Subject: Pressure gauge for our etching and coating tools

Hello,

We build plasma etching and coating tools and need a capacitance diaphragm vacuum gauge that reads absolute pressure from 0 to 0.1 mbar. Our gas mix changes within a recipe, so the reading must not depend on the kind of gas. We expect to take 4,000 a year and can pay about 700 euros each.

The gauge stands upright on a DN 16 ISO-KF port (ISO 2861). Ports are 65 mm apart in a row, and the lid above leaves 130 mm from the flange face, with a notch for the cable. Please stay under 400 g and keep the gas volume beyond the flange face under 5 cm³. Our cable ends in a 15-way female D-sub with 4-40 UNC screws 33.3 mm apart. It carries the supply, 0 to 10 V for the reading, RS232 and two interlock contacts. The supply wanders between 16 and 27 V, and we can spare 1.5 W per gauge.

It will see chlorine, CF4 and oxygen plasma, with deposits drifting up the port. We vent many times a day, up to 1.1 bar absolute. If a regulator fails, the gauge must not burst at 4 bar absolute. It must pass our helium test at 1×10⁻⁹ mbar·l/s and follow a pressure step within 200 ms. The room is at 10 to 45 °C, and we bake the port at 100 °C.

Fitters will push the plug in with 40 N and grab the top of the body with 120 N sideways. Operators must be able to set zero without opening the gauge, but not by accident, and see whether it is running and which interlock has closed. Protection to IP30 is enough.

Regards,
Process equipment purchasing

---

**What the brief asks of the structure**

Full scale is only 10 Pa, yet the same diaphragm must survive 110,000 Pa several times a day. A hand at the top of the body must not reach the cell, and the row of ports leaves 65 mm per gauge. These three points settle most of the design.

**A diaphragm that moves 2 µm and survives venting**

1. *Material.* The diaphragm and both plates are alumina, which stands the halogens and plasma and returns elastically. A thin metal foil would be easier to weld but is more exposed to chlorine.

2. *Diameter and thickness.* The free diaphragm is Ø30 × 0.05 mm. Travel at 10 Pa is 3pr⁴(1−ν²)/(16Et³), about 2 µm with E = 370 GPa. At Ø20 it falls to 0.4 µm. At Ø40 the cell, the circle of spacers and the body all grow by 10 mm, and a Ø65 body leaves no gap between neighbours.

3. *Gap.* The upper plate has a spherical dish, 15 µm deep, and its land rests on the diaphragm. If the sealing glass set the gap, every variation in its 0.1 mm thickness would enter the reading. The glass therefore lies in a rebate outside the land. A Ø5 electrode gives about 11 pF, rising by about 1.5 pF at full scale.

4. *Venting.* The diaphragm beds in the dish, and a 5 µm insulating film stops the electrodes from shorting. Rim stress is estimated at 100 MPa at 1.3 bar and 160 MPa at 5 bar, against 300 MPa or more for alumina. This is still to be tested.

5. *No heater.* A heated gauge drifts less and collects less deposit. Holding a bare body at 60 °C in a 10 °C room takes about 0.014 m² × 10 W/m²K × 50 K = 7 W, and we have 1.5 W. The electronics correct for temperature instead.

6. *No reference electrode.* A second electrode would cancel the bending of the upper plate but adds a film, a lead and a sealed hole. The price decides for one electrode, a 5 mm thick plate and a barometer on the board. One bar of room air moves the plate's centre by 0.02 to 0.08 µm, depending on how firmly its rim is held.

**Keeping deposits out without slowing the gas**

7. A porous filter would clog, so two 0.5 mm steel discs form a labyrinth. The baffle's solid centre covers the tube's bore. The shield above covers the baffle's slots and sends gas round its edge, then inward through a passage 0.5 mm high and nearly 6 mm long. The Ø3 port beyond passes 12.1 × 0.3³/(0.7 + 0.4) = 0.30 l/s, with 0.4 for its ends, and the narrow passage about as much, so the 0.5 cm³ above it fills in milliseconds.

**A stem that carries a hand and holds back heat**

8. The stem is stock 316L tube, Ø12.7 with a Ø7.9 bore. Its weakest section is the Ø11.95 weld spigot at the flange. There 120 N × 107 mm on 135 mm³ gives 95 MPa, against a yield of about 170 MPa. A 1 mm wall would reach 215 MPa and push the gas volume past 5 cm³.

9. The body starts 44 mm above the flange face. With the port at 100 °C and the body at 45 °C, the tube conducts about 1.5 W, enough to warm the body by roughly 10 K. Half the length would double that flow.

**Joining ceramic to steel**

10. The cell stands on a nickel-plated Kovar nipple, which expands much like alumina. The nipple is brazed to the ceramic and laser welded to the housing. Welds, braze and glass close the gas path, with no elastomer.

**Cable loads that bypass the cell**

11. The plug points upward, because only 10 mm is free between bodies. The connector's bushes stand over two pillars of a die-cast can. Load passes through the pillars, the clamped rim of the sensor board, three spacers and the base into the steel housing. The cell stands on the housing alone; its wires have a jog so that board movement hardly loads the ceramic.

12. The base is clamped against the housing's shoulder by an M32 × 1 ring nut, so it can be turned to suit the cell's leads. At 15 Nm the clamp force is about 15/(0.2 × 0.032) = 2.3 kN. The joint starts to gape near 2.3 kN × 17.4 mm/2 = 20 Nm; the hand gives 7.3 Nm.

13. The base is aluminium. In steel it would weigh 70 g more and bring the gauge to the 400 g limit.

**A casing that fits the price**

14. The sleeve is stock 304 tube, 55 × 1.5 mm, cut on one slanted plane. The cap has openings, a hood and snap hooks. Milling these would take long on every piece, so it is moulded in PC-ABS, with the tool spread over 4,000 a year. It clears the connector by 0.7 mm sideways and 0.9 mm in height.

15. Zero and setpoint keys lie behind Ø1.5 holes, reached with a 1 mm wire. Three light pipes show run and both setpoints.

**How each family is made**

- Flange, housing, nipple, base and ring nut: turned. Mating seats are cut in one chucking where possible.
- Inlet tube: sawn from stock, with spigots turned.
- Sleeve: stock tube, bored, grooved, milled on the slant and polished.
- Baffle and shield: laser cut from one thickness and electropolished.
- Plates and getter cover: pressed, fired and lapped, with holes along the pressing axis.
- Diaphragm: fired from tape, then lapped to thickness.
- Can: die cast with draft and fillets, then drilled and tapped.
- Cap and light pipes: injection moulded with 1° draft.
- Nameplate: die cut film.
- Cell leads and getter spring: bent and coiled from wire.
- Circuit boards: etched, assembled and tested.
- Bought: connector, two locking posts, two switches, three M2.5 × 20 spacers, four M2.5 × 8 and two M2 × 6 screws, and the getter pellet.

**Building from the cell outwards**

1. Braze the nipple into the lower plate and the leads into the upper plate.
2. Fuse plates and diaphragm with glass. Insert spring and getter, then seal the cover under vacuum.
3. Weld housing, tube and flange; tack in baffle and shield; electropolish.
4. Weld on the cell and leak test.
5. Pass base and ring nut over the flange from below, align and tighten.
6. Fit spacers, sensor board and can, and solder the leads before the can covers them.
7. Fit the main board with its posts and screw; plug in the link.
8. Bond the light pipes into the cap, snap cap and sleeve together, lower them on and fit two screws. Calibrate, then cover the screws with the nameplate.

**Check against the brief**

| Target | Verdict |
|---|---|
| 65 mm port spacing | Met: 55.1 mm over the nameplate |
| 130 mm height | Met by the gauge: 116.8 mm over the locking posts. Only 13.2 mm is left for the cable's plug and hood, so the buyer must say whether the notch lets them through |
| Under 400 g | Met: 330 g |
| Gas volume under 5 cm³ | Met: about 4.1 cm³ |
| DN 16 port; 15-way plug, 4-40 screws | Met: Ø30 flange to ISO 2861; 15 pins, posts 33.3 mm apart |
| 0 to 0.1 mbar, any gas; 0 to 10 V, RS232, two contacts | Cell and plug provided; the circuit, with its barometer and lights, isn't in the model yet; circuit and accuracy to be tested |
| 16 to 27 V, 1.5 W | Designed for 14 to 30 V and 1 W; to be tested |
| Chlorine, CF4, oxygen plasma | To be tested; the nipple relies on its nickel plating, and gas can reach its silver-copper braze. Chlorine attacks silver and copper, so a gold-based braze must replace it unless samples hold out |
| 1.1 bar venting, 4 bar without bursting | To be tested |
| Helium test | To be tested on every gauge |
| 200 ms response | Gas path takes milliseconds; whole gauge to be tested |
| 10 to 45 °C room, 100 °C port | To be tested |
| 120 N sideways | Met in the stem (95 MPa) and the base's clamp (7.3 of 20 Nm); cap, sleeve seat and sleeve screws to be tested |
| 40 N on the plug | Carried by the pillars; board strain to be tested |
| Zero setting and lights | Keys and light pipes provided; to be tested with the circuit. The cap's top lies 17 mm under the lid, so reach and view there are to be settled with the buyer |
| IP30 | Met: the key holes are Ø1.5, against a 2.5 mm probe, and the connector's flange lies 0.9 mm behind the cap's opening |
| 700 euros | Not costed; quotes are needed before release. Served by the single electrode, cast can, stock-tube sleeve and moulded cap |

Weak spots that stay open: the cell cannot be cleaned inside, so a fouled sensor is exchanged whole. How long the traps last must be tried on the buyer's tools. Without a heater or reference electrode, the reading depends on the temperature and barometer corrections; these must be worked out to suit the error the buyer allows, which we have yet to ask. Opening the casing destroys the nameplate, which must be renewed.

design.py (build123d, millimetres) builds the pieces and their assembly, and ends with product, the parts list, where each made piece names the folder of its shop programs. Its other words: bodies: what moves as one, the first standing still; joins: how the copies of a body hold; joints: a tree, each at 0 in the pose drawn; after: joints that move first; springs: their two ends; order: each copy with the way it comes from, and how far; show: about six seconds of the product at work; stands: false if it is held, hung or bolted down; mounted: what a wall, door or bench holds; yearly: how many are made in a year; spec: the ratings, loads, sizes and flows of such a product; harnesses: wires and cables with their ends, holds and runs, cut to length; fills: oil, gas, sand, potting or vacuum in a vessel, not drawn.

FILE: design.py
"""Capacitance diaphragm vacuum gauge, 0.1 mbar full scale, DN 16 ISO-KF."""
from math import cos, degrees, radians, sin, tan

from build123d import *


BODY_D, BODY_H, STEM_H = 55, 69, 44
SLIP, EDGE, LEAD_IN = 0.05, 0.3, 0.2  # play of a spigot; chamfers outside and at sockets

# Flange to ISO 2861, DN 16 ISO-KF, on a tube of 1/2 x 0.095 inch
KF_D, KF_RIM, KF_TAPER, KF_RECESS_D, KF_RECESS_H = 30, 3, 15, 17.2, 2.5
COLLAR_D, FLANGE_H = 13.6, 6
TUBE_D = 12.7
TUBE_BORE = 7.9  # 150 N on the cap bends the stem to 118 MPa
SOCKET_D = 12  # weld sockets for the tube's ends

# Screws and spacers
M, M_PITCH, M_CLEAR, M_TAP, M_MOUTH, SCREW_L = 2.5, 0.45, 2.7, 7.5, 3.4, 8
SIDE_M, SIDE_PITCH, SIDE_L, SIDE_CLEAR, SIDE_HEAD, SIDE_SUNK, SIDE_TAP = 2, 0.4, 6, 2.2, 3.8, 0.1, 5.5
SIDE_ANGLES, SIDE_Z = (60, 120), 6  # under the nameplate, which seals the calibrated gauge
SPACER_AF, SPACER_STUD, SPACER_TAP, LOWER_SPACER = 5, 6, 5, 20
SPACER_R, SPACER_ANGLES = 22.5, (90, 218, 322)  # the connector lies between them

# Base and ring nut: 15 Nm clamps with 2.3 kN, which holds 20 Nm of tilt
BASE_SEAT, BASE_H, BASE_FLOOR, BASE_BORE, BASE_POCKET, STEP_D, STEP_H = 52.4, 12.5, 8, 33, 38, 54, 0.6
NUT_M, NUT_PITCH, NUT_THREAD_L = 32, 1, 6.5  # its core passes over the flange
NUT_D, NUT_H, NUT_RECESS, SPANNER_SPAN, SPANNER_HOLE = 39.5, 4, 40, 36, 2

# Shield housing with its two deposit traps
SHOULDER_D, SHOULDER_T, HOLLOW_D, HOLLOW_H, HOUSING_FLOOR, HOUSING_H, SEAM_D = 36, 1.5, 27, 4, 7, 11.5, 21
PLENUM_D, BAFFLE_SEAT, BAFFLE_LEDGE, SHIELD_SEAT, SHIELD_LEDGE = 14, 16, 8.5, 18, 10
LID_SEAT, LID_LEDGE = 20, 11  # centres the nipple on the air side; the closing seam melts through rim and ledge
TRAP_T, TRAP_PLAY = 0.5, 0.2
SLOT_R, SLOT_W, SLOT_ARC, SLOTS = 6, 1.4, 36, 6
SHIELD_D, TAB_W, TABS = 14.5, 2, 6

# Nipple
LID_T, NECK_D, NIPPLE_H, LAND_D, LAND_T, PORT_D = 1.5, 6, 6, 9, 0.8, 3
PILOT_D, PILOT_H, PILOT_HOLE = 4.4, 1, 4.5

# Cell: 0.1 mbar bows the diaphragm 2 um and raises 11 pF by 1.5 pF
CELL_D, FREE_D, LOWER_T, RECESS_H, UPPER_T = 38, 30, 3, 0.5, 5
DIAPHRAGM_T, GAP, ELECTRODE_D = 0.05, 0.015, 5
FILM_D, FILM_T = 6, 0.005  # the insulating film over the electrode lies flush in a recess
STOP_D, GLASS_T = 34, 0.1  # the sealing glass is a coat of the plates
GETTER_X, GETTER_D, GETTER_H, POCKET_D, POCKET_H, DUCT_D, COVER_D, COVER_T = -10, 3, 1.5, 3.2, 3.5, 1, 7, 1
SPRING_D, SPRING_WIRE, SPRING_FREE = 2.6, 0.2, 3
LEAD_D, LEAD_HOLE, LEAD_RISE, LEAD_JOG, LEAD_H, LEAD_BEND = 0.5, 0.6, 8.5, 5.5, 15.5, 1.2

# Boards and screening can
BOARD_T, BOARD_R, BOARD_FRONT, BOARD_INSET, BOARD_STEP, BOARD_CORNER = 1.6, 25.6, 17.5, 2.3, 17.5, 0.5
LEAD_SLOT = (1.6, 0.8)  # takes up the scatter of the fired lead holes
CAN_D, CAN_H, CAN_T, CAN_DRAFT, CAN_FILLET = 28, 5, 1.5, 6, 0.8
FOOT_W, FOOT_ANGLE, FOOT_T = 56, 64, 2
PILLAR_D, PILLAR_H, PILLAR_Y, PILLAR_FILLET, WEB_H = 6, 25, 15.5, 1.2, 19

# Sleeve, cap and nameplate
SLEEVE_BORE = 52
SLANT_ANGLE, CAP_TOP, CAP_WALL, DRAFT = 54, 2, 1.6, 1
HOOD_R, HOOD_FRONT, HOOD_BOW, HOOD_H, HOOD_BLEND = 25, 18.5, 50, 32, 4
LIP_R, LIP_T, LIP_H = 25.8, 1.2, 3
HOOK_YS, HOOK_W, HOOK_T, HOOK_DROP, HOOK_TIP, HOOK_PLAY, BARB = (-3, 14), 4, 1, 19, 3, 0.1, 0.8
GROOVE_D, GROOVE_W = 53.2, 3  # takes the barbs
OPENING_PLAY, OPENING_W = 0.7, 7  # connector and posts pass through the cap without touching it
ROW_Y, ROW_PITCH, WINDOW_D = 6, 8.25, 3
PIN_HOLE_D = 1.5  # a pin of 1.1 reaches the buttons
PIPE_D, PIPE_COLLAR_D, PIPE_COLLAR_H, PIPE_DROP = 2.8, 4.5, 1, 4.8
PLATE_W, PLATE_H, PLATE_T, PLATE_CORNER, PLATE_Z = 40, 14, 0.1, 1, 3.5

# Connector to IEC 60807-3, DA-15 male, with posts 4-40 UNC
DSUB_Y, POST_SPAN, PIN_PITCH, PIN_ROWS, PIN_D = -6.3, 33.3, 2.77, 2.84, 1
SHELL_L, SHELL_W, SHELL_H, SHELL_T, SHELL_CORNER, SHELL_ANGLE = 25.2, 8.4, 5.9, 0.4, 2.6, 80
DSUB_L, DSUB_W, DSUB_T, DSUB_SEAT = 39.2, 12.5, 0.8, 5.8
BUSH_D, LOCK_HOLE, TAIL_D, TAIL_HOLE, TAIL_L = 5.8, 3.2, 0.7, 1, 3
POST_AF, POST_H = 4.75, 6.3
UNC, UNC_PITCH, POST_STUD, POST_TAP = 2.85, 0.635, 12.7, 4.8

# Tactile switch 6 x 6 x 5, surface mount
SWITCH_W, SWITCH_H, SWITCH_SPAN, LEG_PITCH, LEG_W, KEY_D, KEY_TOP, KEY_TRAVEL = 6, 3.5, 9, 4.5, 0.7, 3.5, 5, 0.25

# Heights above the flange's face
Z_TOP = STEM_H + BODY_H
Z_SLEEVE = STEM_H + STEP_H
Z_NIPPLE = STEM_H + LID_LEDGE
Z_CELL = Z_NIPPLE + NIPPLE_H
Z_DIAPHRAGM = Z_CELL + LOWER_T + GLASS_T
Z_UPPER = Z_DIAPHRAGM + DIAPHRAGM_T
Z_COVER = Z_UPPER + UPPER_T
Z_SENSOR = STEM_H + BASE_H + LOWER_SPACER
Z_CAN = Z_SENSOR + BOARD_T
Z_MAIN = Z_CAN + PILLAR_H
Z_PARTS = Z_MAIN + BOARD_T

TUBE_L = STEM_H + HOUSING_FLOOR - KF_RECESS_H
KF_BACK = KF_RIM + (KF_D - COLLAR_D) / 2 * tan(radians(KF_TAPER))
BASE_D = BASE_SEAT - SLIP
SLEEVE_H = BODY_H - STEP_H - CAP_TOP
DISH_R = FREE_D ** 2 / (8 * GAP) + GAP / 2
SPRING_H = POCKET_H - GETTER_H
PLATE_ARC = degrees(2 * PLATE_W / (BODY_D + PLATE_T))
APRON_H = CAP_WALL / cos(radians(SLANT_ANGLE))
LEAN = LIP_H * tan(radians(DRAFT))
SLANT = Plane.XY.rotated((SLANT_ANGLE, 0, 0))
SLEEVE_CUT = Plane(Pos(0, 0, BODY_H - STEP_H) * SLANT.offset(-CAP_WALL).location)

SPACERS = [(SPACER_R * cos(radians(a)), SPACER_R * sin(radians(a))) for a in SPACER_ANGLES]
SIDE_SCREWS = [Rot(0, 0, a) * Pos(BODY_D / 2 - SIDE_SUNK, 0, SIDE_Z) * Rot(0, 90, 0) for a in SIDE_ANGLES]
WINDOWS = [(k * ROW_PITCH, ROW_Y) for k in (-2, 1, 2)]  # run
BUTTONS = [(k * ROW_PITCH, ROW_Y) for k in (-1, 0)]  # zero and setpoint
POSTS = [(side * POST_SPAN / 2, DSUB_Y) for side in (-1, 1)]
PINS = [((k - (n - 1) / 2) * -PIN_PITCH, DSUB_Y + side * PIN_ROWS / 2) for n, side in ((8, -1), (7, 1)) for k in range(n)]
PILLARS = [(0, PILLAR_Y), *POSTS]
LEADS = [(0, 0), ((FREE_D + STOP_D) / 4, 0)]  # fixed electrode; diaphragm
LEAD_PADS = [(x - LEAD_JOG, y) for x, y in LEADS]
SPANNER_HOLES = [(side * SPANNER_SPAN / 2, 0) for side in (-1, 1)]
LINK_WIRES = {"+3V3": "red", "GND": "black", "SDA": "blue", "SCL": "yellow", "RDY": "white"}
UP, DOWN = (Align.CENTER, Align.CENTER, Align.MIN), (Align.CENTER, Align.CENTER, Align.MAX)


def rims(part, d):
    """The round edges of that diameter, from the lowest up."""
    return part.edges().filter_by(GeomType.CIRCLE).filter_by(lambda e: abs(2 * e.radius - d) < 0.001).sort_by(Axis.Z)


def make_flange():
    with BuildPart() as flange:
        Cylinder(KF_D / 2, KF_RIM, align=UP)
        with Locations((0, 0, KF_RIM)):
            Cone(KF_D / 2, COLLAR_D / 2, KF_BACK - KF_RIM, align=UP)
        Cylinder(COLLAR_D / 2, FLANGE_H, align=UP)
        chamfer(rims(flange, KF_D), EDGE)
        Cylinder(KF_RECESS_D / 2, KF_RECESS_H, align=UP, mode=Mode.SUBTRACT)
        Hole(SOCKET_D / 2)
        chamfer(rims(flange, SOCKET_D)[-1], LEAD_IN)
    return flange.part


def make_inlet_tube():
    with BuildPart() as tube:
        Cylinder((SOCKET_D - SLIP) / 2, TUBE_L, align=UP)
        with Locations((0, 0, FLANGE_H - KF_RECESS_H)):
            Cylinder(TUBE_D / 2, STEM_H + HOLLOW_H - FLANGE_H, align=UP)
        Hole(TUBE_BORE / 2)
    return tube.part


def make_shield_housing():
    with BuildPart() as housing:
        Cylinder(NUT_M / 2, NUT_THREAD_L, align=UP)
        chamfer(rims(housing, NUT_M)[0], 2 * EDGE)
        with Locations((0, 0, BASE_FLOOR)):
            Cylinder((BASE_BORE - SLIP) / 2, BASE_FLOOR - NUT_THREAD_L, align=DOWN)
            Cylinder(SHOULDER_D / 2, SHOULDER_T, align=UP)
        Cylinder(SEAM_D / 2, HOUSING_H, align=UP)
        Cylinder(HOLLOW_D / 2, HOLLOW_H, align=UP, mode=Mode.SUBTRACT)
        for d, z in ((SOCKET_D, 0), (PLENUM_D, HOUSING_FLOOR), (BAFFLE_SEAT, BAFFLE_LEDGE), (SHIELD_SEAT, SHIELD_LEDGE), (LID_SEAT, LID_LEDGE)):
            with Locations((0, 0, z)):
                Cylinder(d / 2, HOUSING_H, align=UP, mode=Mode.SUBTRACT)
        chamfer(rims(housing, SOCKET_D)[0], LEAD_IN)
    return housing.part


def make_baffle():
    """Its solid centre covers the tube's bore."""
    with BuildPart() as baffle:
        with BuildSketch():
            Circle((BAFFLE_SEAT - TRAP_PLAY) / 2)
            with PolarLocations(0, SLOTS):
                SlotArc(Edge.make_circle(SLOT_R, start_angle=0, end_angle=SLOT_ARC), SLOT_W, mode=Mode.SUBTRACT)
        extrude(amount=TRAP_T)
    return baffle.part


def make_shield():
    """Gas goes round its edge, then inward through the narrow passage under the nipple."""
    with BuildPart() as shield:
        with BuildSketch():
            Circle(SHIELD_D / 2)
            with PolarLocations(SHIELD_D / 2, TABS):
                Rectangle(SHIELD_SEAT - SHIELD_D, TAB_W)
            Circle((SHIELD_SEAT - TRAP_PLAY) / 2, mode=Mode.INTERSECT)
        extrude(amount=TRAP_T)
    return shield.part


def make_nipple():
    """Its pilot centres the cell while the braze is molten."""
    with BuildPart() as nipple:
        Cylinder((LID_SEAT - SLIP) / 2, LID_T, align=UP)
        chamfer(rims(nipple, LID_SEAT - SLIP)[0], LEAD_IN)
        Cylinder(NECK_D / 2, NIPPLE_H, align=UP)
        with Locations((0, 0, NIPPLE_H)):
            Cylinder(LAND_D / 2, LAND_T, align=DOWN)
            Cylinder(PILOT_D / 2, PILOT_H, align=UP)
        Hole(PORT_D / 2)
    return nipple.part


def make_lower_plate():
    with BuildPart() as plate:
        Cylinder(CELL_D / 2, LOWER_T, align=UP)
        chamfer(rims(plate, CELL_D)[0], EDGE)
        with Locations((0, 0, LOWER_T)):
            CounterBoreHole(PILOT_HOLE / 2, FREE_D / 2, RECESS_H)
    return plate.part


def make_diaphragm():
    with BuildPart() as diaphragm:
        Cylinder(CELL_D / 2, DIAPHRAGM_T, align=UP)
    return diaphragm.part


def make_upper_plate():
    """The dish is the electrode gap, and the bed of the vented diaphragm, whose rim then bears 100 MPa at 1.3 bar and 160 at 5.
    The gilded land round it lies on the diaphragm's film and joins this to the outer lead; the glass seal fills the rebate outside."""
    with BuildPart() as plate:
        with BuildSketch(Plane.XZ):
            with BuildLine():
                Polyline((FREE_D / 2, 0), (STOP_D / 2, 0), (STOP_D / 2, GLASS_T), (CELL_D / 2, GLASS_T), (CELL_D / 2, UPPER_T),
                         (0, UPPER_T), (0, GAP))
                RadiusArc((0, GAP), (FREE_D / 2, 0), DISH_R)
            make_face()
        revolve()
        Cylinder(FILM_D / 2, GAP + FILM_T, align=UP, mode=Mode.SUBTRACT)
        chamfer(rims(plate, CELL_D)[-1], EDGE)
        with Locations((GETTER_X, 0, UPPER_T)):
            CounterBoreHole(DUCT_D / 2, POCKET_D / 2, POCKET_H)
        with Locations(*LEADS):
            Hole(LEAD_HOLE / 2)
    return plate.part


def make_cell_lead():
    """The jog keeps the board's movement off the ceramic."""
    with BuildPart() as lead:
        with BuildLine(Plane.XZ):
            FilletPolyline((0, 0), (0, LEAD_RISE), (LEAD_JOG, LEAD_RISE), (LEAD_JOG, LEAD_H), radius=LEAD_BEND)
        with BuildSketch():
            Circle(LEAD_D / 2)
        sweep()
    return lead.part


def make_getter():
    with BuildPart() as getter:
        Cylinder(GETTER_D / 2, GETTER_H, align=DOWN)
    return getter.part


def make_getter_spring():
    with BuildPart() as spring:
        Cylinder(SPRING_D / 2, SPRING_H, align=UP)
        Hole(SPRING_D / 2 - SPRING_WIRE)
    return spring.part


def make_getter_cover():
    with BuildPart() as cover:
        Cylinder(COVER_D / 2, COVER_T, align=UP)
    return cover.part


def make_base():
    with BuildPart() as base:
        Cylinder(BASE_D / 2, BASE_H, align=UP)
        Cylinder(STEP_D / 2, STEP_H, align=UP)
        with Locations((0, 0, BASE_H)):
            CounterBoreHole(BASE_BORE / 2, BASE_POCKET / 2, BASE_H - BASE_FLOOR)
        Cylinder(NUT_RECESS / 2, NUT_H, align=UP, mode=Mode.SUBTRACT)
        chamfer([rims(base, BASE_D)[-1], rims(base, STEP_D)[0], rims(base, BASE_BORE)[-1]], EDGE)
        with Locations(*[(x, y, BASE_H) for x, y in SPACERS]):
            CounterSinkHole(M / 2, M_MOUTH / 2, M_TAP, 90)
        with Locations(*[Pos(0, 0, STEP_H) * p * Pos(0, 0, SIDE_SUNK - (BODY_D - BASE_D) / 2) for p in SIDE_SCREWS]):
            Hole(SIDE_M / 2, SIDE_TAP)
    return base.part


def make_ring_nut():
    """Clamps the base against the housing's shoulder, once the base is turned to suit the cell's leads."""
    with BuildPart() as nut:
        Cylinder(NUT_D / 2, NUT_H, align=UP)
        Hole(NUT_M / 2)
        chamfer([rims(nut, NUT_D)[-1], rims(nut, NUT_M)[-1]], LEAD_IN)
        with Locations(*SPANNER_HOLES):
            Hole(SPANNER_HOLE / 2)
    return nut.part


def make_sleeve():
    with BuildPart() as sleeve:
        Cylinder(BODY_D / 2, SLEEVE_H, align=UP)
        Hole(SLEEVE_BORE / 2)
        Cylinder(BASE_SEAT / 2, BASE_H, align=UP, mode=Mode.SUBTRACT)
        chamfer([rims(sleeve, BODY_D)[0], rims(sleeve, BASE_SEAT)[0]], EDGE)
        with Locations((0, 0, BODY_H - STEP_H - HOOK_DROP)):
            Cylinder(GROOVE_D / 2, GROOVE_W, align=DOWN, mode=Mode.SUBTRACT)
        split(bisect_by=SLEEVE_CUT, keep=Keep.BOTTOM)
        with Locations(*[p * Pos(0, 0, SIDE_SUNK) for p in SIDE_SCREWS]):
            CounterSinkHole(SIDE_CLEAR / 2, SIDE_HEAD / 2 + SIDE_SUNK, SIDE_L, 90)
    return sleeve.part


def make_nameplate():
    with BuildPart() as plate:
        with BuildSketch(Plane.XZ):
            with Locations(((BODY_D + PLATE_T) / 2, 0)):
                Rectangle(PLATE_T, PLATE_H)
        revolve(revolution_arc=PLATE_ARC)
        fillet(plate.edges().group_by(Edge.length)[0], PLATE_CORNER)
    return plate.part


def hood(inset=0, top=0):
    """The drafted block under the connector: round at the sides, bowed in front."""
    flare = HOOD_H * tan(radians(DRAFT))
    with BuildPart() as block:
        for y, r, mode in ((0, HOOD_R, Mode.ADD), (HOOD_BOW - HOOD_FRONT, HOOD_BOW, Mode.INTERSECT)):
            with Locations((0, y, top)):
                Cone(r - inset + flare, r - inset, HOOD_H, rotation=(0, 0, 90), align=DOWN, mode=mode)
        if inset:
            fillet(block.edges().filter_by(lambda e: e.center().Z > top - HOOD_H + 1), inset / 2)
        else:
            fillet(block.edges().filter_by_position(Axis.Z, 1 - HOOD_H, -1).sort_by(Axis.Y)[:2], HOOD_BLEND)
            fillet(block.faces().sort_by(Axis.Z)[-1].edges(), EDGE)
    return block.part


def under_cap():
    """All that lies below the cap's rim."""
    with BuildPart() as room:
        with Locations((0, 0, -CAP_TOP)):
            Box(2 * BODY_D, 2 * BODY_D, 2 * BODY_H, align=DOWN)
        split(bisect_by=SLANT.offset(-CAP_WALL), keep=Keep.BOTTOM)
    return room.part


def d_outline(grow):
    """The inside of the connector's shell, grown all round; its long side is in front."""
    lean = radians(SHELL_ANGLE)
    with BuildSketch() as outline:
        with Locations((0, DSUB_Y)):
            Trapezoid(SHELL_L + 2 * SHELL_CORNER * (1 / tan(lean / 2) - 1), SHELL_W, SHELL_ANGLE)
        fillet(outline.vertices(), SHELL_CORNER)
        if grow:
            offset(amount=grow)
    return outline.sketch


def bent_disc(*rows):
    """A drafted disc, level at the back and slanted in front, between two rows: radius, z of the level, z of the slant at the axis."""
    slope = radians(SLANT_ANGLE)
    upper, lower = (Vector(0, (level - slant) / tan(slope), level) for _, level, slant in rows)
    knee = Plane(upper, x_dir=(1, 0, 0), z_dir=(upper - lower).cross(Vector(1, 0, 0)))
    with BuildPart() as front:
        for r, _, slant in rows:
            with BuildSketch(Pos(0, 0, slant) * SLANT.location):
                Ellipse(r / cos(slope), r, rotation=90)
        loft(ruled=True)
        split(bisect_by=knee, keep=Keep.BOTTOM)
    with BuildPart() as disc:
        for r, level, _ in rows:
            with BuildSketch(Plane.XY.offset(level).rotated((0, 0, -90))):
                Circle(r)
        loft(ruled=True)
        split(bisect_by=knee, keep=Keep.TOP)
        add(front.part)
    return disc.part


def cap_lip():
    """Centres the cap in the sleeve."""
    root, tip = (-CAP_TOP, -APRON_H), (-CAP_TOP - LIP_H, -APRON_H - LIP_H)
    with BuildPart() as lip:
        add(bent_disc((LIP_R, *root), (LIP_R - LEAN, *tip)))
        add(bent_disc((LIP_R - LIP_T, *root), (LIP_R - LIP_T + LEAN, *tip)), mode=Mode.SUBTRACT)
    return lip.part


def cap_hooks():
    """Four snap hooks hold the cap on the sleeve's rim; the two come off as one, and the hooks are then freed from inside."""
    foot, ledge = -HOOK_DROP - HOOK_TIP, -HOOK_DROP - HOOK_PLAY
    with BuildPart() as hooks:
        with BuildSketch(Plane.XZ):
            Polygon((LIP_R - CAP_WALL, 0), (LIP_R - HOOK_T, foot), (LIP_R, foot), (LIP_R + BARB, ledge - BARB),
                    (LIP_R + BARB, ledge), (LIP_R, ledge), (LIP_R, 0), align=None)
        revolve()
        with BuildSketch(Plane.YZ):
            with Locations(*[(y, foot) for y in HOOK_YS]):
                Trapezoid(HOOK_W, -foot, 90 + DRAFT, align=(Align.CENTER, Align.MIN))
        extrude(amount=BODY_D, both=True, mode=Mode.INTERSECT)
        add(under_cap(), mode=Mode.INTERSECT)
    return hooks.part


def make_cap():
    with BuildPart() as cap:
        add(hood())
        add(under_cap(), mode=Mode.SUBTRACT)
        add(bent_disc((BODY_D / 2 - LEAN, 0, 0), (BODY_D / 2, -CAP_TOP, -APRON_H)))
        add(hood(CAP_WALL, -CAP_WALL), mode=Mode.SUBTRACT)
        add(cap_lip())
        add(cap_hooks())
        with BuildSketch():
            add(d_outline(SHELL_T + OPENING_PLAY))
            with Locations((0, DSUB_Y)):
                SlotCenterToCenter(POST_SPAN, OPENING_W)
        extrude(amount=-CAP_TOP, mode=Mode.SUBTRACT)
        with Locations(*WINDOWS):
            Hole(WINDOW_D / 2, CAP_TOP)
        with Locations(*BUTTONS):
            Hole(PIN_HOLE_D / 2, CAP_TOP)
    return cap.part


def make_light_pipe():
    with BuildPart() as pipe:
        Cylinder(PIPE_D / 2, CAP_WALL, align=UP)
        Cylinder(PIPE_COLLAR_D / 2, PIPE_COLLAR_H, align=DOWN)
        with BuildSketch():
            Circle(PIPE_D / 2)
        extrude(amount=-PIPE_DROP, taper=DRAFT)
    return pipe.part


def make_sensor_board():
    """Its flat clears the cap's apron."""
    with BuildPart() as board:
        Cylinder(BOARD_R, BOARD_T, rotation=(0, 0, -90), align=UP)
        split(bisect_by=Plane.XZ.offset(BOARD_FRONT), keep=Keep.BOTTOM)
        with Locations(*SPACERS):
            Hole(M_CLEAR / 2)
        with BuildSketch():
            with Locations(*LEAD_PADS):
                SlotOverall(*LEAD_SLOT)
        extrude(amount=BOARD_T, mode=Mode.SUBTRACT)
    return board.part


def make_main_board():
    """Full size at the back only: it clears the cap's hooks and hood."""
    with BuildPart() as board:
        with BuildSketch() as outline:
            Circle(BOARD_R)
            split(bisect_by=Plane.XZ.offset(-BOARD_STEP), keep=Keep.BOTTOM)
            Circle(HOOD_R - BOARD_INSET)
            with Locations((0, HOOD_BOW - HOOD_FRONT)):
                Circle(HOOD_BOW - BOARD_INSET, mode=Mode.INTERSECT)
            fillet(outline.vertices().filter_by(lambda v: abs(v.Y - BOARD_STEP) < SLIP), BOARD_CORNER)
        extrude(amount=BOARD_T)
        for places, d in ((PILLARS[:1], M_CLEAR), (PINS, TAIL_HOLE), (POSTS, LOCK_HOLE)):
            with Locations(*places):
                Hole(d / 2)
    return board.part


def can_casting():
    """A cup over the converter. Its three webbed pillars carry the main board; two stand right under the connector's bushes."""
    with BuildPart() as can:
        with BuildSketch() as foot:
            with Locations((0, -BOARD_FRONT)):
                Trapezoid(FOOT_W, 2 * BOARD_R, FOOT_ANGLE, align=(Align.CENTER, Align.MIN))
            Circle(BOARD_R, mode=Mode.INTERSECT)
            fillet(foot.vertices(), FOOT_T)
        extrude(amount=FOOT_T, taper=CAN_DRAFT)
        with BuildSketch(Plane.XY.rotated((0, 0, -90))):
            Circle(CAN_D / 2 + CAN_T)
        extrude(amount=CAN_H, taper=CAN_DRAFT)
        fillet([*can.edges(Select.NEW), can.edges().sort_by(Axis.Z)[-1]], CAN_T)
        with BuildSketch(Plane.XY.offset(PILLAR_H)):
            with Locations(*PILLARS):
                Circle(PILLAR_D / 2)
        extrude(amount=FOOT_T / 2 - PILLAR_H, taper=-DRAFT)
        fillet(can.edges(Select.NEW), PILLAR_FILLET)
        for post in POSTS:
            with BuildSketch(Plane.XY.offset(WEB_H)):
                SlotCenterPoint((Vector(post) + Vector(PILLARS[0])) / 2, post, CAN_T)
            extrude(amount=FOOT_T - WEB_H, taper=-DRAFT)
            fillet(can.edges(Select.NEW), CAN_FILLET)
        with BuildSketch():
            Circle(CAN_D / 2)
        extrude(amount=CAN_H - CAN_T, taper=CAN_DRAFT, mode=Mode.SUBTRACT)
        fillet(can.edges(Select.LAST).sort_by(Axis.Z)[-1], CAN_FILLET)
    return can.part


def make_screening_can():
    with BuildPart() as can:
        add(can_casting())
        with Locations(*SPACERS):
            Hole(M_CLEAR / 2)
        for (x, y), d in zip(PILLARS, (M, UNC, UNC)):
            with Locations((x, y, PILLAR_H)):
                CounterSinkHole(d / 2, M_MOUTH / 2, M_TAP, 90)
    return can.part


def make_connector_shell():
    with BuildPart() as shell:
        with BuildSketch(Plane.XY.offset(DSUB_SEAT)):
            with Locations((0, DSUB_Y)):
                RectangleRounded(DSUB_L, DSUB_W, 2 * DSUB_T)
        extrude(amount=-DSUB_T)
        with BuildSketch(Plane.XY.offset(DSUB_SEAT)):
            add(d_outline(SHELL_T))
        extrude(amount=SHELL_H)
        extrude(d_outline(0), DSUB_SEAT + SHELL_H, mode=Mode.SUBTRACT)
        fillet(shell.faces().sort_by(Axis.Z)[-1].outer_wire().edges(), EDGE)
        with Locations(*POSTS):  # riveted spacer bushes
            Cylinder(BUSH_D / 2, DSUB_SEAT, align=UP)
            Hole(LOCK_HOLE / 2)
    return shell.part


def make_connector_insert():
    with BuildPart() as insert:
        extrude(d_outline(SHELL_T), DSUB_SEAT - DSUB_T)
        extrude(d_outline(0), DSUB_SEAT)
        with Locations(*PINS):
            Hole(PIN_D / 2)
    return insert.part


def make_connector_pin():
    with BuildPart() as pin:
        Cylinder(PIN_D / 2, DSUB_SEAT + SHELL_H - SHELL_T, align=UP)
        fillet(pin.edges().sort_by(Axis.Z)[-1], SHELL_T)
        Cylinder(TAIL_D / 2, TAIL_L, align=DOWN)
    return pin.part


def make_switch():
    side, toe = SWITCH_W / 2, SWITCH_SPAN / 2
    leg = [(side - 0.3, 1), (side - 0.3, 1.3), (side + 0.7, 1.3), (side + 0.7, 0.3), (toe, 0.3), (toe, 0), (side + 0.4, 0), (side + 0.4, 1)]
    with BuildPart() as switch:
        Box(SWITCH_W, SWITCH_W, SWITCH_H - 0.4, align=UP)
        with Locations((0, 0, SWITCH_H)):
            Box(SWITCH_W - 0.3, SWITCH_W - 0.3, 0.4, align=DOWN)  # steel cover, riveted on by four pegs
            with GridLocations(0.76 * SWITCH_W, 0.76 * SWITCH_W, 2, 2):
                Cylinder(0.07 * SWITCH_W, 0.2, align=UP)
            Cylinder(KEY_D / 2 + 0.1, 2.6, mode=Mode.SUBTRACT)
        for y in (-LEG_PITCH / 2, LEG_PITCH / 2):
            with BuildSketch(Plane.XZ.offset(y)):
                Polygon(*leg, align=None)
                mirror(about=Plane.YZ)
            extrude(amount=LEG_W / 2, both=True)
    return switch.part


def make_switch_key():
    with BuildPart() as key:
        with Locations((0, 0, KEY_TOP)):
            Cylinder(KEY_D / 2, KEY_TOP - SWITCH_H + 0.8, align=DOWN)
        chamfer(rims(key, KEY_D)[-1], 0.15)
    return key.part


def make_pillar(across, height, d, stud, tapped):
    """A hexagon with a stud below and a thread above: the spacers and the locking posts."""
    with BuildPart() as pillar:
        Cylinder(0.6 * across, height, align=UP)
        chamfer(pillar.edges().filter_by(GeomType.CIRCLE), 0.09 * across)
        with BuildSketch():
            RegularPolygon(across / 2, 6, major_radius=False)
        extrude(amount=height, mode=Mode.INTERSECT)
        Cylinder(d / 2, stud, align=DOWN)
        with Locations((0, 0, height)):
            Hole(d / 2, tapped)
    return pillar.part


def make_sleeve_screw():
    with BuildPart() as screw:
        Cylinder(SIDE_M / 2, SIDE_L, align=DOWN)
        chamfer(rims(screw, SIDE_M)[0], LEAD_IN)
        Cone(SIDE_M / 2, SIDE_HEAD / 2, (SIDE_HEAD - SIDE_M) / 2, align=DOWN)
        with Locations(Rot(0, 0, 0), Rot(0, 0, 90)):
            Box(SIDE_M, SIDE_M / 5, SIDE_M / 3, align=DOWN, mode=Mode.SUBTRACT)
    return screw.part


def make_board_screw():
    with BuildPart() as screw:
        Cylinder(M, 0.84 * M, align=UP)
        fillet(screw.edges().sort_by(Axis.Z)[-1], 0.4 * M)
        Cylinder(M / 2, SCREW_L, align=DOWN)
        with Locations(Pos(0, 0, 0.4 * M), Pos(0, 0, 0.4 * M) * Rot(0, 0, 90)):
            Box(M, M / 5, M, align=UP, mode=Mode.SUBTRACT)
    return screw.part


if __name__ == "__main__":
    lower_spacer = make_pillar(SPACER_AF, LOWER_SPACER, M, SPACER_STUD, SPACER_TAP)
    post = make_pillar(POST_AF, POST_H, UNC, POST_STUD, POST_TAP)
    sleeve_screw, board_screw, lead, pin = make_sleeve_screw(), make_board_screw(), make_cell_lead(), make_connector_pin()
    switch, key, pipe = make_switch(), make_switch_key(), make_light_pipe()
    assembly = Compound(children=[
        Location() * make_flange(),  # Flange-1
        Pos(0, 0, KF_RECESS_H) * make_inlet_tube(),  # Inlet tube-1
        Pos(0, 0, STEM_H) * make_shield_housing(),  # Shield housing-1
        Pos(0, 0, STEM_H + BAFFLE_LEDGE) * make_baffle(),  # Baffle-1
        Pos(0, 0, STEM_H + SHIELD_LEDGE) * make_shield(),  # Shield-1
        Pos(0, 0, Z_NIPPLE) * make_nipple(),  # Nipple-1
        Pos(0, 0, Z_CELL) * make_lower_plate(),  # Lower plate-1
        Pos(0, 0, Z_DIAPHRAGM) * make_diaphragm(),  # Diaphragm-1
        Pos(0, 0, Z_UPPER) * make_upper_plate(),  # Upper plate-1
        *[Pos(x, y, Z_UPPER + z) * Rot(0, 0, 180) * lead for (x, y), z in zip(LEADS, (GAP + FILM_T, 0))],  # Cell lead
        Pos(GETTER_X, 0, Z_COVER - POCKET_H) * make_getter_spring(),  # Getter spring-1
        Pos(GETTER_X, 0, Z_COVER) * make_getter(),  # Getter-1
        Pos(GETTER_X, 0, Z_COVER) * make_getter_cover(),  # Getter cover-1
        Pos(0, 0, STEM_H) * make_base(),  # Base-1
        Pos(0, 0, STEM_H) * make_ring_nut(),  # Ring nut-1
        *[Pos(x, y, STEM_H + BASE_H) * lower_spacer for x, y in SPACERS],  # Lower spacer
        Pos(0, 0, Z_SENSOR) * make_sensor_board(),  # Sensor board-1
        Pos(0, 0, Z_CAN) * make_screening_can(),  # Screening can-1
        Pos(0, 0, Z_MAIN) * make_main_board(),  # Main board-1
        *[Pos(at) * board_screw for at in [*[(x, y, Z_CAN + FOOT_T) for x, y in SPACERS], (0, PILLAR_Y, Z_PARTS)]],  # Board screw
        Pos(0, 0, Z_PARTS) * make_connector_shell(),  # Connector shell-1
        Pos(0, 0, Z_PARTS) * make_connector_insert(),  # Connector insert-1
        *[Pos(x, y, Z_PARTS) * pin for x, y in PINS],  # Connector pin
        *[Pos(x, y, Z_PARTS) * Rot(0, 0, 90) * switch for x, y in BUTTONS],  # Switch
        *[Pos(x, y, Z_PARTS) * Rot(0, 0, 90) * key for x, y in BUTTONS],  # Switch key
        Pos(0, 0, Z_SLEEVE) * make_sleeve(),  # Sleeve-1
        *[Pos(0, 0, Z_SLEEVE) * place * sleeve_screw for place in SIDE_SCREWS],  # Sleeve screw
        Pos(0, 0, Z_TOP) * make_cap(),  # Cap-1
        *[Pos(x, y, Z_TOP - CAP_WALL) * pipe for x, y in WINDOWS],  # Light pipe
        *[Pos(x, y, Z_PARTS + DSUB_SEAT) * post for x, y in POSTS],  # Locking post
        Pos(0, 0, STEM_H + PLATE_Z + PLATE_H / 2) * Rot(0, 0, 90 - PLATE_ARC / 2) * make_nameplate(),  # Nameplate-1
    ])


def made(name, material, finish, **more):
    return {name: {"folder": name.lower().replace(" ", "_"), "material": material, "finish": finish, **more}}


def thread(male, d, pitch, start, end):
    return {"male": male, "d": d, "pitch": pitch, "from": [0, 0, start], "to": [0, 0, end]}


def pillar_threads(height, d, pitch, stud, tapped):
    return [thread(True, d, pitch, -1.5 * pitch, -stud), thread(False, d, pitch, height, height - tapped)]


def copies(name, count):
    return [f"{name}-{k + 1}" for k in range(count)]


def put(*names, way=(0, 0, 1), travel=20):
    return {"put": list(names), "from": list(way), "travel": travel}


BELOW = (0, 0, -1)
DSUB = "D-sub connector DA-15 male, straight solder pins, plain spacer bushes"
SWITCH = "tactile switch 6 x 6 x 5, surface mount, 1.6 N"
WETTED = ["Flange-1", "Inlet tube-1", "Shield housing-1", "Baffle-1", "Shield-1", "Nipple-1", "Lower plate-1", "Diaphragm-1"]

product = {
    "name": "Capacitance diaphragm vacuum gauge, 0.1 mbar, DN 16 ISO-KF",
    "yearly": 4000,
    "pieces": {
        **made("Flange", "stainless steel 316L", "stainless steel"),
        **made("Inlet tube", "stainless steel 316L", "stainless steel"),
        **made("Shield housing", "stainless steel 316L", "stainless steel", threads=[thread(True, NUT_M, NUT_PITCH, 0, NUT_H + NUT_PITCH)]),
        **made("Baffle", "stainless steel 316L", "stainless steel"),
        **made("Shield", "stainless steel 316L", "stainless steel"),
        **made("Nipple", "nickel alloy Kovar", "nickel"),
        **made("Lower plate", "ceramic Al2O3", "white ceramic"),
        **made("Diaphragm", "ceramic Al2O3", "gold"),  # gilded on top only
        **made("Upper plate", "ceramic Al2O3", "white ceramic"),
        **made("Cell lead", "nickel alloy Kovar", "nickel"),
        **made("Getter spring", "stainless steel 304", "stainless steel"),
        **made("Getter cover", "ceramic Al2O3", "white ceramic"),
        **made("Base", "aluminium 6061-T6", "aluminium"),
        **made("Ring nut", "aluminium 6061-T6", "aluminium", threads=[thread(False, NUT_M, NUT_PITCH, 0, NUT_H)]),
        **made("Sensor board", "FR4", "green plastic"),
        **made("Screening can", "aluminium A380", "aluminium"),
        **made("Main board", "FR4", "green plastic"),
        **made("Sleeve", "stainless steel 304", "polished stainless steel"),
        **made("Cap", "PC-ABS", "#44546f plastic"),
        **made("Light pipe", "PC", "clear"),
        **made("Nameplate", "polyester film", "#c4c7cc plastic"),
        "Getter": {"bought": "non-evaporable getter pellet 3 x 1.5, Zr-V-Fe", "material": "zirconium alloy", "finish": "blackened steel", "grams": 0.05},
        "Sleeve screw": {"bought": "countersunk screw ISO 7046 M2x6, A2", "material": "stainless steel 304", "finish": "stainless steel",
                         "threads": [thread(True, SIDE_M, SIDE_PITCH, (SIDE_M - SIDE_HEAD) / 2, -SIDE_L)]},
        "Board screw": {"bought": "ISO7045 M2.5x8", "finish": "stainless steel"},
        "Lower spacer": {"bought": "male-female hexagon standoff M2.5 x 20 + 6, 5 across flats, brass", "material": "brass", "finish": "brass",
                         "threads": pillar_threads(LOWER_SPACER, M, M_PITCH, SPACER_STUD, SPACER_TAP)},
        "Connector shell": {"bought": DSUB, "material": "steel", "finish": "nickel"},
        "Connector insert": {"bought": DSUB, "material": "PBT-GF30", "finish": "black plastic"},
        "Connector pin": {"bought": DSUB, "material": "brass", "finish": "gold"},
        "Locking post": {"bought": "D-sub jack screw 4-40 UNC x 12.7, hexagon 4.75 x 6.3", "material": "steel", "finish": "nickel",
                         "threads": pillar_threads(POST_H, UNC, UNC_PITCH, POST_STUD, POST_TAP)},
        "Switch": {"bought": SWITCH, "material": "PA6", "finish": "black plastic", "grams": 0.25},
        "Switch key": {"bought": SWITCH, "material": "acetal (POM)", "finish": "grey plastic", "grams": 0.03},
    },
    "bodies": {"gauge": ["Flange-1"], "zero key": ["Switch key-1"], "setpoint key": ["Switch key-2"]},
    "joins": [
        ["Inlet tube-1", "Flange-1", "weld"], ["Inlet tube-1", "Shield housing-1", "weld"],  # laser seams 3 deep, from the vacuum side
        ["Baffle-1", "Shield housing-1", "weld"], ["Shield-1", "Shield housing-1", "weld"],  # laser tacks
        ["Nipple-1", "Shield housing-1", "weld"],  # closing laser seam, right through the wall, so that no crevice is left
        ["Nipple-1", "Lower plate-1", "braze"], *[[lead, "Upper plate-1", "braze"] for lead in copies("Cell lead", 2)],  # Ag-Cu-Ti
        ["Diaphragm-1", "Lower plate-1", "glue"], ["Upper plate-1", "Diaphragm-1", "glue"],  # glaze joints, fused at 630 C in a vee jig
        ["Getter cover-1", "Upper plate-1", "glue"],  # glaze joint, fused at 450 C under vacuum
        ["Ring nut-1", "Shield housing-1", "glue"],  # thread locker, as on spacers, screws and posts
        *[[lead, "Sensor board-1", "solder"] for lead in copies("Cell lead", 2)],
        *[[switch, "Main board-1", "solder"] for switch in copies("Switch", 2)],
        *[[pin, "Main board-1", "solder"] for pin in copies("Connector pin", len(PINS))],
        *[[pipe, "Cap-1", "glue"] for pipe in copies("Light pipe", 3)],  # clear, light-cured acrylic
        ["Cap-1", "Sleeve-1", "snap"], ["Nameplate-1", "Sleeve-1", "glue"],
    ],
    "joints": [{"name": name, "type": "slide", "on": "gauge", "moves": f"{name} key", "at": [x, y, Z_PARTS + KEY_TOP], "axis": BELOW,
                "range": [0, KEY_TRAVEL]} for name, (x, y) in zip(("zero", "setpoint"), BUTTONS)],
    "springs": [{"copy": "Getter spring-1", "from": ["gauge", [GETTER_X, 0, Z_COVER - POCKET_H]], "to": ["gauge", [GETTER_X, 0, Z_COVER - GETTER_H]]}],
    "fills": [{"in": "Upper plate-1", "of": "vacuum", "litres": 0.00002}],
    "harnesses": [{"name": "Board link", "after": "Board screw-4",
                   "ends": {"sensor": {"board": "Sensor board-1", "ref": "J1"}, "main": {"board": "Main board-1", "ref": "J2"}},
                   "runs": [["sensor", 30, "main"]],
                   "wires": [[net, f"sensor.{pin}", f"main.{pin}", f"AWG30 PTFE {colour}", 0.01]
                             for pin, (net, colour) in enumerate(LINK_WIRES.items(), 1)]}],
    "order": [
        {"group": "lower half", "steps": [{"put": ["Nipple-1"]}, put("Lower plate-1")]},
        {"group": "upper half", "steps": [{"put": ["Upper plate-1"]}, put(*copies("Cell lead", 2))]},
        {"group": "cell", "steps": [{"put": ["@lower half"]}, put("Diaphragm-1"), put("@upper half"),
                                    put("Getter spring-1"), put("Getter-1"), put("Getter cover-1")]},
        {"put": ["Shield housing-1"]}, put("Inlet tube-1", way=BELOW), put("Flange-1", way=BELOW), put("Baffle-1"), put("Shield-1"),
        put("@cell"), put("Base-1", way=BELOW, travel=BODY_H), put("Ring nut-1", way=BELOW, travel=BODY_H),
        put(*copies("Lower spacer", 3), travel=40), put("Sensor board-1"), put("Screening can-1"), put(*copies("Board screw", 3)),
        {"group": "electronics", "steps": [{"put": ["Main board-1"]}, put("Switch-1", "Switch key-1"), put("Switch-2", "Switch key-2"),
                                           put("Connector shell-1", "Connector insert-1", *copies("Connector pin", len(PINS)))]},
        put("@electronics"), put(*copies("Locking post", 2)), put("Board screw-4"),
        {"group": "cover", "steps": [{"put": ["Cap-1"]}, put(*copies("Light pipe", 3), way=BELOW, travel=BODY_H),
                                     put("Sleeve-1", way=BELOW, travel=BODY_H)]},
        put("@cover", travel=80), *[put(screw, way=p.z_axis.direction) for screw, p in zip(copies("Sleeve screw", 2), SIDE_SCREWS)],
        put("Nameplate-1", way=(0, 1, 0)),
    ],
    "show": [{"light": True, "seconds": 2}, {"move": {"zero": KEY_TRAVEL}, "seconds": 1}, {"move": {"zero": 0}, "seconds": 1},
             {"move": {"setpoint": KEY_TRAVEL}, "seconds": 1}, {"move": {"setpoint": 0}, "seconds": 1}],
    "stands": False,
    "mounted": ["Flange-1"],
    "spec": {
        "size": [BODY_D, BODY_D, 116.8], "grams": 330, "volts": 24, "watts": 1, "ip": 30,  # it takes 14 to 30 V
        "mates": [["Flange-1", "KF16 flange", [0, 0, 0], BELOW], ["Connector shell-1", "D-sub DA-15 male"],
                  *[[post, "4-40 UNC"] for post in copies("Locking post", 2)]],
        "flows": [{"of": "process gas", "bar": 1.3, "in": [0, 0, FLANGE_H], "out": [0, 0, Z_CELL + LOWER_T - RECESS_H]}],  # a dead end
        "loads": [*[{"in": wall, "bar": 5} for wall in ("Shield housing-1", "Nipple-1", "Lower plate-1", "Diaphragm-1")],  # burst
                  {"on": "Connector shell-1", "newtons": 50, "way": BELOW},  # plugging in
                  {"on": "Sleeve-1", "newtons": 150, "way": (0, -1, 0), "at": [0, BODY_D / 2, Z_SLEEVE + SLEEVE_H]}],  # a hand
        "vacuum": WETTED, "wetted": WETTED, "meets": ["Cl2", "CF4", "O2 plasma"],
        "mbar": 1e-5, "bar": 1.3, "bake_c": 110, "range_c": [5, 50],  # pressures are absolute, and only the flange is baked
    },
}
